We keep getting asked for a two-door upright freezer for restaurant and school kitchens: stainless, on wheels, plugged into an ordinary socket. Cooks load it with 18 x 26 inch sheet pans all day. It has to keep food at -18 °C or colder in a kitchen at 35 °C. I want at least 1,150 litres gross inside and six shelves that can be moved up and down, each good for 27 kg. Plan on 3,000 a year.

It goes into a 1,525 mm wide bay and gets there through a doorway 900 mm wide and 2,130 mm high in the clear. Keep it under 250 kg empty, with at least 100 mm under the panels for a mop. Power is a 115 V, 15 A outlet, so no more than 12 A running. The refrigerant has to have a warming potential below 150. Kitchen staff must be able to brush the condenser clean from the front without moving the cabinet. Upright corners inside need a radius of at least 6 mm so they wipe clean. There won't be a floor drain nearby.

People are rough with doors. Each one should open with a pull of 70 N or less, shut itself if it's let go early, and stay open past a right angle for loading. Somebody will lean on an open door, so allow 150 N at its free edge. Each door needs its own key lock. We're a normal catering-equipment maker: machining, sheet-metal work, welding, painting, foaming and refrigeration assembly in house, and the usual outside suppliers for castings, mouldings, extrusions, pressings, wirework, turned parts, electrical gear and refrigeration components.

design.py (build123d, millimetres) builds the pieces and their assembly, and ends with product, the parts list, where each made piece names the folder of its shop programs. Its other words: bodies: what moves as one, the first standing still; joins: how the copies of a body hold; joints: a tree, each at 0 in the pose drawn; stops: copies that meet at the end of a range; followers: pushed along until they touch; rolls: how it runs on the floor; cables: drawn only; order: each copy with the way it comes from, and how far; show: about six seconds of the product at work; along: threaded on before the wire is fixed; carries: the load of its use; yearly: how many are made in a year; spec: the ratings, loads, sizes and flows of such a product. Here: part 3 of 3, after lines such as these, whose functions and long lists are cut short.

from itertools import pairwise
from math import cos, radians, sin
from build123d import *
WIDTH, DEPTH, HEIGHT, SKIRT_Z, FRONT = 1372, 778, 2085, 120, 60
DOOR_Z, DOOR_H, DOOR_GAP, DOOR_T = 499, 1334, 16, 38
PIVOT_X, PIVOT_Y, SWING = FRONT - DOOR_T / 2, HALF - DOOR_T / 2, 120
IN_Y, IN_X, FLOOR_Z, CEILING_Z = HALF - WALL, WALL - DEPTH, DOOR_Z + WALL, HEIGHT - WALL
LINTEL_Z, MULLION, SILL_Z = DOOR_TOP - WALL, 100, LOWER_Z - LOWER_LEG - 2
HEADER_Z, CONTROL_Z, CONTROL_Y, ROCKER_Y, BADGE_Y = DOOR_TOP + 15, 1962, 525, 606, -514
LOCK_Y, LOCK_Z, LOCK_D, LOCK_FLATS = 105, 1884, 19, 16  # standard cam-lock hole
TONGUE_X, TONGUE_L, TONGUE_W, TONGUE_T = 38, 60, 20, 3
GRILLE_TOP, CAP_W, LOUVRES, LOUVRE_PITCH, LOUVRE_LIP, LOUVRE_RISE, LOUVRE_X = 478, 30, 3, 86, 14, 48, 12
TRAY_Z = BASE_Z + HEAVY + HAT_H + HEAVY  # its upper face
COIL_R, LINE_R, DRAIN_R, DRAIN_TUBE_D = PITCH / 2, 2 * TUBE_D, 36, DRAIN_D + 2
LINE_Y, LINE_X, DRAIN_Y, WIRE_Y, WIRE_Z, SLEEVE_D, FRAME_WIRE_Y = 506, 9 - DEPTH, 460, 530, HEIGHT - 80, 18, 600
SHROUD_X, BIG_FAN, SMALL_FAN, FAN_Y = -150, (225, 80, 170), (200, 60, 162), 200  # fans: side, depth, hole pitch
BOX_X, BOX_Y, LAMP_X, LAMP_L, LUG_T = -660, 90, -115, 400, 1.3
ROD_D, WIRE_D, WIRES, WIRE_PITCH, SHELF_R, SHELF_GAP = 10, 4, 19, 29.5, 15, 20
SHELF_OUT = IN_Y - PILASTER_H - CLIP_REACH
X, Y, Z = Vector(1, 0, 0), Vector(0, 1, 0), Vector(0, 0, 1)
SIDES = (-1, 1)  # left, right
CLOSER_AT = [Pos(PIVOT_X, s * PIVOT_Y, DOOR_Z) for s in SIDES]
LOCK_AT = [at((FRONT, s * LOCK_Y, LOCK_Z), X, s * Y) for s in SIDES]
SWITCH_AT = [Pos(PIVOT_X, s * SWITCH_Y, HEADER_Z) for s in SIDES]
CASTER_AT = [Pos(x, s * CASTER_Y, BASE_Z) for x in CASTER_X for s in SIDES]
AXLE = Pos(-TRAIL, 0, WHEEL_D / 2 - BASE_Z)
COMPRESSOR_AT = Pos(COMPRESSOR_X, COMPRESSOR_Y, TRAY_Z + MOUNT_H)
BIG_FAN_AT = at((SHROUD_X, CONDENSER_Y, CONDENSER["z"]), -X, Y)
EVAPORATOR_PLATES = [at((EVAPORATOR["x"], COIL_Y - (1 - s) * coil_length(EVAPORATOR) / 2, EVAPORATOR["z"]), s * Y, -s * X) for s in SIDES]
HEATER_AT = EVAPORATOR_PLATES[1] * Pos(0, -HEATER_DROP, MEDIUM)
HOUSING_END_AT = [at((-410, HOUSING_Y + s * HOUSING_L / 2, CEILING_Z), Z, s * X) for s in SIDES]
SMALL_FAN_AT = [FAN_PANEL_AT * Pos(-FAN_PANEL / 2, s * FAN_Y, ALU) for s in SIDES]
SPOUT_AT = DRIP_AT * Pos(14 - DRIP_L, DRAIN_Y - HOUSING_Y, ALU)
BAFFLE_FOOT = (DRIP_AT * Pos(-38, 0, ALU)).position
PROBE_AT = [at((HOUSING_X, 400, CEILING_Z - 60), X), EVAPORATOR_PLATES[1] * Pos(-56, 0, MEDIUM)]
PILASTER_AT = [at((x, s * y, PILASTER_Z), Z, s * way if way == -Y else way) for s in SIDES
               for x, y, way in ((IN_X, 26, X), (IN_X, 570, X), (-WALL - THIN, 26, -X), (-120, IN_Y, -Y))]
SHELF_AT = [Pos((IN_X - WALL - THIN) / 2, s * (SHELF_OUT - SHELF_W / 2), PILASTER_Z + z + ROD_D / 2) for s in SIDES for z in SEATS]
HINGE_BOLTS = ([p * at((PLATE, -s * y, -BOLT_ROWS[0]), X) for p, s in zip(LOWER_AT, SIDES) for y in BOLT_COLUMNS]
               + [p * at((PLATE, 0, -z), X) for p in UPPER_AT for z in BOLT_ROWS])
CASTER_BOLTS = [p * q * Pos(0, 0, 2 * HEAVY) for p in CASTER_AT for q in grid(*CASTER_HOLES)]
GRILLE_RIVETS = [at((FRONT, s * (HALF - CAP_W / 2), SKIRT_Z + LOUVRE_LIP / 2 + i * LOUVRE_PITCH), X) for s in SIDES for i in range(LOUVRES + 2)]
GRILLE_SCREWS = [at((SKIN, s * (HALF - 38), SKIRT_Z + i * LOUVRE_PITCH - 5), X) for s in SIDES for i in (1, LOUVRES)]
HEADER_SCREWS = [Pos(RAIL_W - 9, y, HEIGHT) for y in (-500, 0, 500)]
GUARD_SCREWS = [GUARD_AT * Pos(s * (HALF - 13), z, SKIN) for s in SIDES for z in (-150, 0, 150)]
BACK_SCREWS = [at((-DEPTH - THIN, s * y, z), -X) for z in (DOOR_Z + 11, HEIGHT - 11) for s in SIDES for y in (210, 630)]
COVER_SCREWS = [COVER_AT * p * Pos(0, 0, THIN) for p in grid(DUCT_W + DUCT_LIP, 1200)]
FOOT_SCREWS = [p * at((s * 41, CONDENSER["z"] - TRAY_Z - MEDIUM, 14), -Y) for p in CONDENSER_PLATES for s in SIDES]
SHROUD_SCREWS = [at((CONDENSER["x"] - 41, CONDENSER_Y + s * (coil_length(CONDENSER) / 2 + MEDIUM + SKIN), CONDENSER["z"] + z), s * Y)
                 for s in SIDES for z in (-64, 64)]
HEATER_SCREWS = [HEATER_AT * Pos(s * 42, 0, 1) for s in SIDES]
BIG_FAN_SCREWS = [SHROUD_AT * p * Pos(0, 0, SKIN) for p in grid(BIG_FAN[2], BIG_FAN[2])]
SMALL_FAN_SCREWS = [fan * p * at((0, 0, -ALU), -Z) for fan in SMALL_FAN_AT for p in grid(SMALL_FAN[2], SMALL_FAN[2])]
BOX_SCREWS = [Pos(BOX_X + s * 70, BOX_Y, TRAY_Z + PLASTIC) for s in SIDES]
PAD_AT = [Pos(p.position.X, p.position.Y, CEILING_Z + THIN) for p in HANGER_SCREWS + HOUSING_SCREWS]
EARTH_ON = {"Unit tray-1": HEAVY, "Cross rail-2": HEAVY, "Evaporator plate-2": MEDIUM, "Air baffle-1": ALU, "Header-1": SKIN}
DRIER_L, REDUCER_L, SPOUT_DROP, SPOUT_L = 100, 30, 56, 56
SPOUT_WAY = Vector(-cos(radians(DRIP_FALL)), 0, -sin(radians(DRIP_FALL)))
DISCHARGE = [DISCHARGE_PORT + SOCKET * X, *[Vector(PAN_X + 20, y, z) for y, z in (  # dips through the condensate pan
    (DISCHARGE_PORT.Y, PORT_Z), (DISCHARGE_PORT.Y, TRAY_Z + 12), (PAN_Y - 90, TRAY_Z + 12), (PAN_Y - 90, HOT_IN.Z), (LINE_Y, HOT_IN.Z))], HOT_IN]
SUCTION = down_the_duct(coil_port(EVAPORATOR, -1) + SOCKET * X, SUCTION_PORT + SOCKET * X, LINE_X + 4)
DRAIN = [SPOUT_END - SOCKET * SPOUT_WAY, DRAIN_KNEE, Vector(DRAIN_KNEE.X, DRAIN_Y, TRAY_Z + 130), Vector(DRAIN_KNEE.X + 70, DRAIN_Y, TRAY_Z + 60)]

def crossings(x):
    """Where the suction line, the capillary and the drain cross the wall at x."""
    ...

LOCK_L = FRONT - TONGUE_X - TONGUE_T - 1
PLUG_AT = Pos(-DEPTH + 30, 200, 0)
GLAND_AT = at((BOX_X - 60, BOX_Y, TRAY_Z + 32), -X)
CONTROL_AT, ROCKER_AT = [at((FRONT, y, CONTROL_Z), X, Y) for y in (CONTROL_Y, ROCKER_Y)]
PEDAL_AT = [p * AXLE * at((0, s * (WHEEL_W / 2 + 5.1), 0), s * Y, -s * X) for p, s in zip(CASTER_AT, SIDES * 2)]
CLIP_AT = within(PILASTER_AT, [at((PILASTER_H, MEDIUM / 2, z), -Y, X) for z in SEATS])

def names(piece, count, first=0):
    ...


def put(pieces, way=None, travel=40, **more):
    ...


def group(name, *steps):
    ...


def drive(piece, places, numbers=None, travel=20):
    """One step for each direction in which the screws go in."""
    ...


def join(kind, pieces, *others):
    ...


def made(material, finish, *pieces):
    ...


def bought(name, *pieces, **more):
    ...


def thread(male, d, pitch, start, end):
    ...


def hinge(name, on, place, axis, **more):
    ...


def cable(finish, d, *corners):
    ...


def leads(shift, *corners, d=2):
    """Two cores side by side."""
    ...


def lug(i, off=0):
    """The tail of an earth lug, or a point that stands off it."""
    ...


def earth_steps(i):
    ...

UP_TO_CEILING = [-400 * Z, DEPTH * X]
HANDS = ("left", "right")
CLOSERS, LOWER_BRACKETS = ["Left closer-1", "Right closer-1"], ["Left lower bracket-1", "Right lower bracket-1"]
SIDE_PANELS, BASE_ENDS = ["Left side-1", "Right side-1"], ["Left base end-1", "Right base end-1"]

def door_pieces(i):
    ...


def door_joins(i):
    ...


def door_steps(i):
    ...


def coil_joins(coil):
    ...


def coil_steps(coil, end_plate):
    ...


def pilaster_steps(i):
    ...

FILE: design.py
def shelf_joins(i):
    frame, bars, wires = f"Shelf frame-{i + 1}", names("Shelf bar", 2, 2 * i), names("Shelf wire", WIRES, WIRES * i)
    clips = [f"Shelf clip-{12 * (i // 3) + 3 * k + i % 3 + 1}" for k in range(4)]
    return join("weld", bars, frame) + join("weld", wires, frame, *bars) + join("rests", frame, *clips)  # resistance welds


def shelf_steps(i):
    s = SIDES[i // 3]
    edge = (0, s * SHELF_OUT, SHELF_AT[i].position.Z)
    return [group(f"shelf {i}", put(f"Shelf frame-{i + 1}"), put(names("Shelf bar", 2, 2 * i), Z), put(names("Shelf wire", WIRES, WIRES * i), Z)),
            put(f"@shelf {i}", turn={"at": edge, "axis": -s * X, "angle": 24}, path=[15 * Z, DEPTH * X])]

def swung_in(piece, y):
    """A long piece goes in by the left opening on end, and is swung up to the ceiling."""
    return put(piece, turn={"at": (0, y, CEILING_Z), "axis": -X, "angle": 70}, path=[-270 * Z, DEPTH * X])


def riser(y, z, start, *end):
    """From the junction box up the rear channel and forward through the sleeve."""
    y, z = WIRE_Y + y, WIRE_Z + z
    x = LINE_X - (z - WIRE_Z)
    return [start, (start[0], start[1], DOOR_Z - 30), (start[0], y, DOOR_Z - 30), (x, y, DOOR_Z - 30), (x, y, z), (Vector(end[0]).X, y, z), *end]


def from_header(y, z, x, *corners):
    """From the controller's terminals through the sleeves, back to x."""
    return [(TERMINALS_X, CONTROL_Y + 6 * y, CONTROL_Z + 2 * z), (14, CONTROL_Y + 6 * y, CONTROL_Z + 2 * z), (14, WIRE_Y + y, WIRE_Z + z), (x, WIRE_Y + y, WIRE_Z + z), *corners]


TERMINALS_X, BOX_TOP, ROCKER_BACK = FRONT - 34, TRAY_Z + 60, FRONT - 24
COMPRESSOR_TERMINALS = (COMPRESSOR_AT * Pos(0, -160, 95)).position
FAN_TERMINALS = [(p * Pos(SMALL_FAN[0] / 2, 0, 40)).position for p in SMALL_FAN_AT]
BIG_FAN_TERMINALS = (BIG_FAN_AT * Pos(-BIG_FAN[0] / 2, 0, 40)).position
HEATER_TERMINALS = (HEATER_AT * Pos(0, 0, 18)).position
PROBE_ENDS = [(p * Pos(0, 0, 6)).position for p in PROBE_AT]
FRAME_LOOP = [(x, y, z) for x, corners in (
    (14, [(CONTROL_Y - 28, CONTROL_Z - 8), (FRAME_WIRE_Y + 2, WIRE_Z)]), (-8, [(FRAME_WIRE_Y + 2, WIRE_Z), (FRAME_WIRE_Y + 2, WIRE_Z - 30)]),
    (-1.6, [(FRAME_WIRE_Y + 2, WIRE_Z - 50), (FRAME_WIRE_Y + 2, LINTEL_Z + 26), (IN_Y + 26, LINTEL_Z + 26), (IN_Y + 26, FLOOR_Z - 26), (26, FLOOR_Z - 26),
            (26, LINTEL_Z + 26), (-26, LINTEL_Z + 26), (-26, FLOOR_Z - 26), (-IN_Y - 26, FLOOR_Z - 26), (-IN_Y - 26, LINTEL_Z + 30),
            (FRAME_WIRE_Y - 2, LINTEL_Z + 30), (FRAME_WIRE_Y - 2, WIRE_Z - 50)]),
    (-8, [(FRAME_WIRE_Y - 2, WIRE_Z - 30), (FRAME_WIRE_Y - 2, WIRE_Z)]), (14, [(FRAME_WIRE_Y - 2, WIRE_Z), (CONTROL_Y - 32, CONTROL_Z - 8)])) for y, z in corners]
DOWN_THE_DRAIN = [HEATER_TERMINALS - 20 * X, HEATER_TERMINALS - 20 * X + 12 * Y,
                  *[(SPOUT_AT * Pos(-x, 0, -z)).position for x, z in ((0, -20), (0, 20), (3, 34), (10.5, 45.5), (22, 53), (DRAIN_R, SPOUT_DROP))], crossings(IN_X - 12)[2].position]
BEHIND_BAFFLE = BAFFLE_FOOT.X - 16
cables = [
    cable("black", 9, PLUG_AT.position + (0, 21, 13), PLUG_AT.position + (0, 150, 13), (-DEPTH + 8, 350, 100), (-DEPTH + 8, BOX_Y, TRAY_Z + 32),
          GLAND_AT.position + 8 * X),  # the cord, 3 cores and 2.4 m long
    *[cable("green", 3, (BOX_X + x, BOX_Y - 35, BOX_TOP), (BOX_X + x, BOX_Y - 35, BOX_TOP + 20), lug(i, 80), lug(i)) for i, x in enumerate((50, 40))],  # earths
    cable("green", 3, (BOX_X + 50, BOX_Y + 30, BOX_TOP), (BOX_X + 50, BOX_Y + 30, BOX_TOP + 30), COMPRESSOR_TERMINALS + (-20, -40, -20), COMPRESSOR_TERMINALS + (-20, 0, -20)),
    cable("green", 2, *riser(-2.5, 5, (BOX_X - 20, BOX_Y + 20, BOX_TOP), (BEHIND_BAFFLE - 8, WIRE_Y - 2.5, lug(2).Z), lug(2, 30), lug(2))),
    cable("green", 2, *riser(-3, 2.5, (BOX_X - 20, BOX_Y, BOX_TOP), lug(3, 24), lug(3))),
    cable("green", 2, *riser(0, 3, (BOX_X - 20, BOX_Y - 20, BOX_TOP), lug(4, 30), lug(4))),
    cable("black", 2, *riser(5, 3, (BOX_X - 40, BOX_Y + 20, BOX_TOP), (16, ROCKER_Y, CONTROL_Z + 8), (ROCKER_BACK, ROCKER_Y, CONTROL_Z + 8))),  # live, to the power switch
    cable("black", 2, (ROCKER_BACK, ROCKER_Y, CONTROL_Z - 8), (12, ROCKER_Y, CONTROL_Z - 8), (12, CONTROL_Y + 32, CONTROL_Z - 8), (TERMINALS_X, CONTROL_Y + 32, CONTROL_Z - 8)),
    *[cable(finish, 2, *riser(y, z, (BOX_X - 40, BOX_Y + box, BOX_TOP), *[(x, CONTROL_Y + pin, CONTROL_Z + 10) for x in (16, TERMINALS_X)]))
      for finish, y, z, box, pin in (("white", 2.5, 5, 0, 32), ("red", 0, 6, -20, 22))],  # neutral, and the coil of the compressor's relay
    *leads(X, (BOX_X + 20, BOX_Y + 20, BOX_TOP), (BOX_X + 20, BOX_Y + 20, COMPRESSOR_TERMINALS.Z), COMPRESSOR_TERMINALS - 40 * Y, COMPRESSOR_TERMINALS, d=3),
    *leads(X, (BOX_X + 20, BOX_Y - 20, BOX_TOP), (BOX_X + 20, BOX_Y - 20, BIG_FAN_TERMINALS.Z), BIG_FAN_TERMINALS - 40 * Y, BIG_FAN_TERMINALS),
    *[c for k, end in enumerate(FAN_TERMINALS) for c in leads(Z, *from_header(-4 + 2 * k, -2, -245, (-245, end.Y, WIRE_Z - 2), (end.X + 14, end.Y, end.Z + 20), end))],
    *leads(Z, *from_header(0, -4, BEHIND_BAFFLE, (BEHIND_BAFFLE, WIRE_Y, HEATER_TERMINALS.Z), (HEATER_TERMINALS.X, WIRE_Y, HEATER_TERMINALS.Z), HEATER_TERMINALS)),
    *leads(Z, *from_header(-5, 2, LAMP_X, (LAMP_X, LAMP_L / 2 + 40, CEILING_Z - 9), (LAMP_X, LAMP_L / 2, CEILING_Z - 9))),
    *leads(Z, *from_header(2, -2, -140, (-140, PROBE_ENDS[0].Y, PROBE_ENDS[0].Z), PROBE_ENDS[0])),
    *leads(Z, *from_header(4, -2, BEHIND_BAFFLE - 4, (BEHIND_BAFFLE - 4, WIRE_Y, PROBE_ENDS[1].Z), PROBE_ENDS[1] + 20 * Y, PROBE_ENDS[1])),
    *[c for k, p in enumerate(SWITCH_AT) for c in leads(X, (PIVOT_X, CONTROL_Y - 35.4, CONTROL_Z + 6 * SIDES[-k - 1]), (PIVOT_X, p.position.Y, CONTROL_Z + 6 * SIDES[-k - 1]), p.position + 30 * Z)],
    cable("red", 1.4, (TERMINALS_X, *FRAME_LOOP[0][1:]), *FRAME_LOOP, (TERMINALS_X, *FRAME_LOOP[-1][1:])),  # frame heater wire, 60 W
    cable("red", 1.4, *[p + 0.8 * Y for p in DOWN_THE_DRAIN], *[p - 0.8 * Y for p in reversed(DOWN_THE_DRAIN)]),  # drain heater wire, 10 W during defrost
]

product = {
    "name": "Two-door reach-in freezer",
    "yearly": 3000,
    "pieces": {
        **made("stainless steel 430", "brushed stainless steel", "Left side", "Right side", "Top", "Sill", "Mullion face", "Door pan", "Header",
               "Left grille cap", "Right grille cap", "Louvre", "Grille band"),
        **made("stainless steel 304", "stainless steel", "Liner", "Liner floor", "Liner ceiling", "Corner cove", "Mullion back", "Door panel", "Pilaster", "Shelf clip",
               "Condensate pan", "Hinge pin", "Evaporator plate"),
        **made("galvanised steel DX51D", "zinc steel", "Bottom", "Back", "Rear channel", "Channel cover", "Left base end", "Right base end", "Cross rail",
               "Hinge rail", "Rear guard", "Header rail", "Header cleat", "Unit tray", "Fan shroud", "Condenser plate"),
        **made("mild steel S235", "zinc steel", "Left lower bracket", "Right lower bracket", "Upper bracket", "Lower backing plate", "Upper backing plate",
               "Door plate", "Ceiling pad", "Lock tongue"),
        **made("mild steel S235", "white paint", "Shelf frame", "Shelf bar", "Shelf wire"),
        **made("aluminium 5052-H32", "aluminium", "Evaporator housing", "Housing end", "Air baffle", "Badge"),
        **made("aluminium 3003-H14", "aluminium", "Evaporator fins", "Condenser fins"),
        **made("aluminium 6061-T4", "aluminium", "Drain spout", "Drain tube"),
        **made("copper", "copper", "Evaporator tube", "Condenser tube", "Evaporator crossover", "Condenser crossover", "Coil elbow",
               "Inlet bend", "Discharge line", "Suction line", "Capillary"),
        **made("foam", "#e8dca8 plastic", "Cabinet foam", "Frame foam", "Door foam"),  # rigid polyurethane of 40 kg/m3
        **made("PVC", "dark grey plastic", "Breaker rail", "Breaker stile", "Retainer rail", "Retainer stile", "Wire sleeve"),
        **made("PVC", "black plastic", "Handle grip"),
        **made("TPE", "dark grey plastic", "Gasket rail", "Gasket stile"),
        **made("ABS", "black plastic", "Handle bezel", "Handle cup", "Lock keeper"),
        **made("acetal (POM)", "light grey plastic", "Hinge bush"),
        **bought("flexible magnet strip 10 x 3", "Short magnet", "Long magnet", finish="black plastic", material="ferrite rubber"),
        **bought("swivel plate caster 100 mm, 250 kg, with side brake", "Caster plate", "Caster fork", "Caster pedal", finish="zinc steel", material="steel"),
        **bought("swivel plate caster 100 mm, 250 kg, with side brake", "Caster wheel", finish="black rubber", material="PP"),
        **bought("self-closing hinge cartridge 4 Nm, holds open past 90 degrees", "Left closer", "Right closer", "Closer spindle", finish="chrome", material="steel"),
        **bought("refrigeration controller 115 V, 71 x 29, with 4 relays and fuse, sealed for propane", "Controller", finish="grey plastic", grams=120),
        **bought("refrigeration controller 115 V, 71 x 29, with 4 relays and fuse, sealed for propane", "Display", finish="black plastic", grams=5),
        **bought("rocker switch 125 V 16 A, 22 x 30, sealed for propane", "Power switch", finish="black plastic", grams=10),
        **bought("rocker switch 125 V 16 A, 22 x 30, sealed for propane", "Power rocker", finish="#c0283c plastic", grams=3),
        **bought("door switch 125 V 5 A with sprung plunger, sealed for propane", "Door switch", "Switch plunger", finish="black plastic", grams=5),
        **bought("cam lock 19 mm, quarter turn", "Lock barrel", finish="chrome", material="zinc", threads=thread(True, LOCK_D, 1, (0, 0, 0), (0, 0, -LOCK_L))),
        **bought("cam lock 19 mm, quarter turn", "Lock plug", finish="chrome", material="zinc", threads=thread(False, 4, 0.7, (0, 0, -LOCK_L - TONGUE_T - 0.8), (0, 0, 6 - LOCK_L))),
        **bought("lock nut M19 x 1", "Lock nut", finish="zinc steel", material="steel", threads=thread(False, LOCK_D, 1, (0, 0, 0), (0, 0, 4))),
        **bought("washer 4.3 x 12 x 1", "Tongue washer", finish="zinc steel", material="steel"),
        **bought("hermetic compressor R290 115 V 700 W with start relay and overload protector, sealed for propane", "Compressor", finish="black paint", material="steel", grams=18000),
        **bought("compressor mounting grommet", "Grommet", finish="black rubber", material="rubber"),
        **bought("open rubber grommet 18", "Wire grommet", finish="black rubber", material="rubber"),
        **bought("silicone sealant", "Suction seal", "Capillary seal", "Drain seal", finish="grey rubber", material="silicone"),
        **bought("polyurethane sealing resin", "Sleeve seal", finish="grey rubber", material="resin"),
        **bought("ring terminal M4 with toothed washer", "Earth lug", finish="tin", material="brass"),
        **bought("brushless axial fan for propane 115 V 35 W, 225 x 80, with guards", "Condenser fan", "Condenser rotor", finish="black plastic", material="aluminium", grams=900),
        **bought("brushless axial fan for propane 115 V 20 W, 200 x 60, with guards", "Evaporator fan", "Evaporator rotor", finish="black plastic", material="aluminium", grams=600),
        **bought("defrost heater 115 V 400 W with safety thermostat and thermal fuse, sealed for propane", "Defrost heater", finish="stainless steel", material="stainless steel 304", grams=450),
        **bought("NTC temperature probe 10 k, push-in", "Probe", finish="black plastic", grams=5),
        **bought("LED lamp 115 V 5 W", "Lamp", finish="white plastic", grams=120),
        **bought("filter drier 8 to 2.2", "Drier", finish="copper", material="copper"),
        **bought("reducing coupling 8 to 2.2", "Reducer", finish="copper", material="copper"),
        **bought("junction box with terminal block, 15 A fuse and 30 A relay, sealed for propane", "Junction box", finish="grey plastic", grams=300,
                 threads=thread(False, 16, 1.5, (-60, 0, 32), (-48, 0, 32))),
        **bought("mains plug NEMA 5-15P, 125 V 15 A, earthed", "Plug", finish="black plastic", grams=60),
        **bought("GLAND M16", "Cord gland"),
        **bought("TAPPING 4.2x9.5", *[f"{p} screw" for p in ("Back", "Cover", "Guard", "Header", "Grille", "Heater", "Fan", "Lamp", "Tray",
                                                             "Unit", "Shroud", "Pilaster")], finish="stainless steel"),
        **bought("ISO4017 M8x20", "Caster bolt"), **bought("ISO7040 M8", "Caster nut"),
        **bought("ISO4762 M6x10", "Stop screw"), **bought("ISO4035 M6", "Stop nut"),  # the screw is of class 12.9
        **bought("ISO4017 M5x16", "Hinge bolt"), **bought("ISO7045 M5x12", "Flange screw"),  # with a locking patch, as have the M4 screws
        **bought("ISO7045 M4x8", "Tongue screw", "Hanger screw", "Housing screw", finish="stainless steel"),
        **bought("NYLON M12", "Thrust washer"), **bought("RIVET 3x1.6", "Grille rivet"),
        **bought("STUD M6x35", "Compressor stud"), **bought("ISO7040 M6", "Compressor nut"),
        **bought("STUD M4x12", "Earth stud"), **bought("ISO4032 M4", "Earth nut"), **bought("STUD M4x8", "Cleat pin"),
    },
    "bodies": {
        "frame": [],
        **{f"{hand} door": door_pieces(i) for i, hand in enumerate(HANDS)},
        **{f"{hand} lock": [f"{p}-{i + 1}" for p in ("Lock plug", "Lock tongue", "Tongue washer", "Tongue screw")] for i, hand in enumerate(HANDS)},
        **{f"{hand} plunger": [f"Switch plunger-{i + 1}"] for i, hand in enumerate(HANDS)},
        **{f"{hand} fan": [f"Evaporator rotor-{i + 1}"] for i, hand in enumerate(HANDS)},
        **{f"{p} {i + 1}": [f"Caster {p}-{i + 1}"] for p in ("fork", "wheel", "pedal") for i in range(4)},
        "condenser fan": ["Condenser rotor-1"], "power": ["Power rocker-1"],
    },
    "joins": [
        *join("weld", ["Top-1", "Bottom-1"], *SIDE_PANELS),  # spot welds, as on all lapped steel
        *[j for end, side in zip(BASE_ENDS, SIDE_PANELS) for j in join("weld", end, side, "Bottom-1", *names("Cross rail", 2))],
        *join("weld", "Hinge rail-1", "Bottom-1", "Sill-1"), *join("weld", "Sill-1", "Bottom-1"), *join("weld", "Top-1", "Header rail-1", "Header cleat-1"),
        *join("weld", "Sill-1", "Mullion face-1", *SIDE_PANELS), *join("weld", "Top-1", "Mullion face-1"),  # all butt seams under the gaskets: TIG, ground flush
        *join("glue", names("Lower backing plate", 2), "Hinge rail-1"),  # double-sided tape, until the bolts are in
        *[[plate, side, "glue"] for plate, side in zip(names("Upper backing plate", 2), SIDE_PANELS)],  # taped on like the ceiling pads, then foamed in
        *join("weld", "Liner-1", "Liner floor-1", "Liner ceiling-1"),  # the seams are then sealed with silicone
        *join("weld", names("Corner cove", 2), "Liner-1", "Liner ceiling-1"),  # edges and ends sealed likewise
        *join("glue", names("Ceiling pad", len(PAD_AT)), "Liner ceiling-1"), *join("weld", "Back-1", "Rear channel-1"),
        *join("glue", "Suction seal-1", "Liner-1", "Suction line-1"), *join("glue", "Capillary seal-1", "Liner-1", "Capillary-1"),
        *join("glue", "Drain seal-1", "Liner-1", "Drain tube-1"), *[[f"Sleeve seal-{i}", f"Wire sleeve-{i}", "glue"] for i in (1, 2)],
        *join("glue", "Cabinet foam-1", *SIDE_PANELS, "Top-1", "Sill-1", "Bottom-1", "Back-1", "Liner-1", "Liner floor-1", "Liner ceiling-1", "Rear channel-1", "Wire sleeve-1",
              "Breaker rail-1", "Breaker rail-3", "Breaker stile-1", "Breaker stile-4"),
        *join("glue", "Frame foam-1", "Top-1", "Liner ceiling-1", "Mullion face-1", "Mullion back-1", "Wire sleeve-2",
              "Breaker rail-2", "Breaker rail-4", "Breaker stile-2", "Breaker stile-3"),
        *door_joins(0), *door_joins(1),
        *[[f"Hinge pin-{i}", f"Upper bracket-{i}", "press"] for i in (1, 2)],  # knurled
        *join("snap", ["Controller-1", "Power switch-1", *names("Door switch", 2)], "Header-1"), *join("glue", "Badge-1", "Header-1"),
        *coil_joins("Evaporator"), *coil_joins("Condenser"),
        *join("solder", "Reducer-1", "Inlet bend-1", "Capillary-1"), *join("solder", "Drier-1", "Coil elbow-3", "Capillary-1"),
        *join("solder", "Suction line-1", "Coil elbow-1", "Compressor-1"), *join("solder", "Discharge line-1", "Coil elbow-2", "Compressor-1"),
        *join("weld", "Evaporator housing-1", *names("Housing end", 2), "Drain spout-1", "Air baffle-1"),  # TIG, watertight
        *join("glue", "Drain tube-1", "Drain spout-1"), *join("glue", "Condensate pan-1", "Unit tray-1"),  # silicone
        *join("snap", "Probe-1", "Evaporator housing-1"), *join("snap", "Probe-2", "Evaporator plate-2"),
        *join("press", names("Compressor stud", 4), "Unit tray-1"), *join("press", "Cleat pin-1", "Header cleat-1"),  # self-clinching, as are the earth studs

        *[[f"Earth stud-{i + 1}", sheet, "press"] for i, sheet in enumerate(EARTH_ON)],
        *[[f"Shelf clip-{i + 1}", f"Pilaster-{i // 3 + 1}", "rests"] for i in range(len(CLIP_AT))],
        *[j for i in range(len(SHELF_AT)) for j in shelf_joins(i)],
    ],
    "joints": [
        *[joint for i, (hand, s) in enumerate(zip(HANDS, SIDES)) for joint in (
            hinge(f"{hand} door", "frame", CLOSER_AT[i], s * Z, range=[0, SWING], holds_by=[CLOSERS[i], f"Closer spindle-{i + 1}"]),
            hinge(f"{hand} lock", "frame", LOCK_AT[i], -s * X, range=[0, 90], holds_by=[f"Lock plug-{i + 1}", f"Lock barrel-{i + 1}"]),
            hinge(f"{hand} fan", "frame", SMALL_FAN_AT[i], Plane(SMALL_FAN_AT[i]).z_dir),
            {"name": f"{hand} plunger", "type": "slide", "on": "frame", "moves": f"{hand} plunger", "at": SWITCH_AT[i].position, "axis": Z, "range": [-4, 2]})],
        *[joint for i, p in enumerate(CASTER_AT) for joint in (
            hinge(f"fork {i + 1}", "frame", p, Z), hinge(f"wheel {i + 1}", f"fork {i + 1}", p * AXLE, Y),
            hinge(f"pedal {i + 1}", f"fork {i + 1}", PEDAL_AT[i], Y, range=[-15, 15], holds_by=[f"Caster pedal-{i + 1}", f"Caster fork-{i + 1}"]))],
        hinge("condenser fan", "frame", BIG_FAN_AT, X),
        hinge("power", "frame", ROCKER_AT, Y, range=[0, 16], holds_by=["Power rocker-1", "Power switch-1"]),
    ],
    "stops": [stop for i, hand in enumerate(HANDS) for stop in (
        {"joint": f"{hand} door", "at": 0, "between": [f"Gasket stile-{2 * i + 1}", "Mullion face-1"]},
        {"joint": f"{hand} door", "at": SWING, "between": [CLOSERS[i], f"Stop screw-{i + 1}"]})],
    "followers": [{"joint": f"{hand} plunger", "between": [f"Switch plunger-{i + 1}", f"Door pan-{i + 1}"], "toward": -1} for i, hand in enumerate(HANDS)],

    "rolls": {"along": X, "wheels": [[f"wheel {i + 1}", f"Caster wheel-{i + 1}"] for i in range(4)]},
    "cables": cables,
    "order": [
        put(names("Cross rail", 2)), *earth_steps(1), *[put(end, s * Y, 160) for end, s in zip(BASE_ENDS, SIDES)], put("Hinge rail-1", X, 60),
        put(names("Lower backing plate", 2), -X, 60), put("Bottom-1", Z), *[put(side, s * Y, 80) for side, s in zip(SIDE_PANELS, SIDES)], put("Top-1", Z, 320),
        group("cleat", put("Header cleat-1"), put("Cleat pin-1", -Z)),
        put("Sill-1", X), put("Mullion face-1", X), put("Header rail-1", X), put("@cleat", X), put(names("Upper backing plate", 2), path=[-60 * X]),
        *[put([f"Caster {p}-{i + 1}" for p in ("plate", "fork", "wheel", "pedal")], -Z) for i in range(4)],
        put(names("Caster bolt", len(CASTER_BOLTS)), path=[60 * Z, DEPTH * X]), put(names("Caster nut", len(CASTER_BOLTS)), -Z, 15),
        put(names("Breaker rail", 4), -X, 80), put(names("Breaker stile", 4), -X, 80), put("Mullion back-1", -X),
        group("liner", put("Liner floor-1"), put("Liner-1", Z), put("Liner ceiling-1", Z, 260), put(names("Corner cove", 2), path=UP_TO_CEILING), put(names("Ceiling pad", len(PAD_AT)), Z)),
        put("@liner", -X, DEPTH),
        group("back", put("Back-1"), put("Rear channel-1", X)), put("@back", -X), *drive("Back screw", BACK_SCREWS),
        put("Wire sleeve-1", -X, 70), put("Wire sleeve-2", X, 70), put("Wire grommet-3", X),
        put("Cabinet foam-1", in_place="poured"), put("Frame foam-1", in_place="poured"),  # one pour fills both
        group("earthed plate", put("Evaporator plate-2"), *earth_steps(2)),
        group("evaporator", *coil_steps("Evaporator", "@earthed plate"), put("Reducer-1", -X),
              put("Defrost heater-1", Y, 840), *drive("Heater screw", HEATER_SCREWS), put("Probe-2", Y)),
        swung_in("@evaporator", EVAPORATOR_PLATES[0].position.Y - 24), put(names("Hanger screw", 4), path=UP_TO_CEILING),
        group("condenser", *coil_steps("Condenser", "Condenser plate-2"), put("Drier-1", -X)),
        group("shroud", put("Fan shroud-1"), put(["Condenser fan-1", "Condenser rotor-1"], -X), *drive("Fan screw", SMALL_FAN_SCREWS + BIG_FAN_SCREWS, range(8, 12))),
        group("condensing unit", put("Unit tray-1"), put(names("Compressor stud", 4), -Z), *earth_steps(0), put("Condensate pan-1", Z),
              put("@condenser", Z), *drive("Unit screw", FOOT_SCREWS), put("@shroud", -X, 60), *drive("Shroud screw", SHROUD_SCREWS),
              put(names("Grommet", 4), Z), put("Compressor-1", Z), put(names("Compressor nut", 4), Z, 12), put("Discharge line-1", path=[-15 * X, 300 * Z]),
              put("Junction box-1", Z), *drive("Unit screw", FOOT_SCREWS + BOX_SCREWS, (4, 5)), put("Cord gland-1", -X)),
        put("@condensing unit", path=[10 * Z, DEPTH * X]), put(names("Tray screw", 4), path=[290 * Z, -DEPTH * X]),
        put("Suction line-1", -X, 320), put("Capillary-1", -X, 600),  # the circuit is then evacuated, charged with propane and sealed
        group("housing", put("Evaporator housing-1"), put("Housing end-1", -Y), put("Housing end-2", Y), put("Drain spout-1", -Plane(SPOUT_AT).z_dir),
              put("Air baffle-1", Z, 180), *earth_steps(3),
              *[put([f"Evaporator fan-{i}", f"Evaporator rotor-{i}"], Z, 200) for i in (1, 2)], *drive("Fan screw", SMALL_FAN_SCREWS),
              put([*names("Wire grommet", 2), "Probe-1"], X, 20)),
        swung_in("@housing", HOUSING_END_AT[0].position.Y - 22), put(names("Housing screw", 4), path=UP_TO_CEILING), put("Drain tube-1", SPOUT_WAY, 140),
        put(["Suction seal-1", "Capillary seal-1", "Drain seal-1", *names("Sleeve seal", 2)], in_place="poured"),  # from a gun, round the lines and the wires
        put("Lamp-1", path=[-300 * Z, -340 * Y, 200 * X]), put(names("Lamp screw", 2), path=UP_TO_CEILING), put("Channel cover-1", -X), *drive("Cover screw", COVER_SCREWS),
        put("Rear guard-1", -X), *drive("Guard screw", GUARD_SCREWS),
        *[step for i in range(len(PILASTER_AT)) for step in pilaster_steps(i)],
        *[step for i in (2, 1, 0, 5, 4, 3) for step in shelf_steps(i)],
        *door_steps(0), *door_steps(1), *drive("Hinge bolt", HINGE_BOLTS),
        group("header", put("Header-1"), *earth_steps(4), put(["Controller-1", "Display-1"], X), put(["Power switch-1", "Power rocker-1"], X), put("Badge-1", X),
              *[put([f"Door switch-{i}", f"Switch plunger-{i}"], -Z) for i in (1, 2)], *[put([f"Lock barrel-{i}", f"Lock plug-{i}"], X) for i in (1, 2)],
              *[put(names(p, 2), -X) for p in ("Lock nut", "Lock tongue", "Tongue washer", "Tongue screw")]),
        put("@header", path=[7 * Z, 80 * X]), *drive("Header screw", HEADER_SCREWS),
        group("grille", put(["Left grille cap-1", "Right grille cap-1"]), put([*names("Louvre", LOUVRES), "Grille band-1"], -Z, 380), *drive("Grille rivet", GRILLE_RIVETS)),
        put("@grille", X, 80), *drive("Grille screw", GRILLE_SCREWS, travel=70), put("Plug-1", -X),
    ],
    "show": [
        {"move": {"power": 16}, "seconds": 0.4},
        {"move": {"left fan": 360, "right fan": 360, "condenser fan": 360}, "seconds": 0.4, "steady": True},
        {"move": {"left door": SWING, "right door": SWING}, "seconds": 1.6},
        {"light": True, "move": {"condenser fan": 1080}, "seconds": 1, "steady": True},  # the door switches light the lamp and stop the inside fans
        {"move": {"left door": 0, "right door": 0}, "seconds": 1.6},
        {"move": {"left lock": 90, "right lock": 90}, "seconds": 0.6},
        {"move": {"roll": 300}, "seconds": 1},
    ],
    "carries": [{"on": names("Shelf wire", WIRES, WIRES * i), "newtons": 265} for i in range(len(SHELF_AT))],
    "spec": {
        "size": [DEPTH + FRONT, WIDTH, HEIGHT], "grams": 230000, "volts": 115, "watts": 900, "hot": {"Defrost heater-1": 340},
        "loads": [{"in": "Condenser tube-1", "bar": 38}, {"in": "Discharge line-1", "bar": 38}, *[{"joint": f"{hand} door", "newtons": 150} for hand in HANDS]],
        "flows": [{"of": "propane", "bar": 14, "in": DISCHARGE[0] - 15 * X, "out": SUCTION[-1] - 15 * X, "bore": 1},
                  {"of": "water", "bar": 0, "in": (SPOUT_AT * Pos(0, 0, -3)).position, "out": DRAIN[-1] + (-3, 0, 3), "bore": 10}],
    },
}
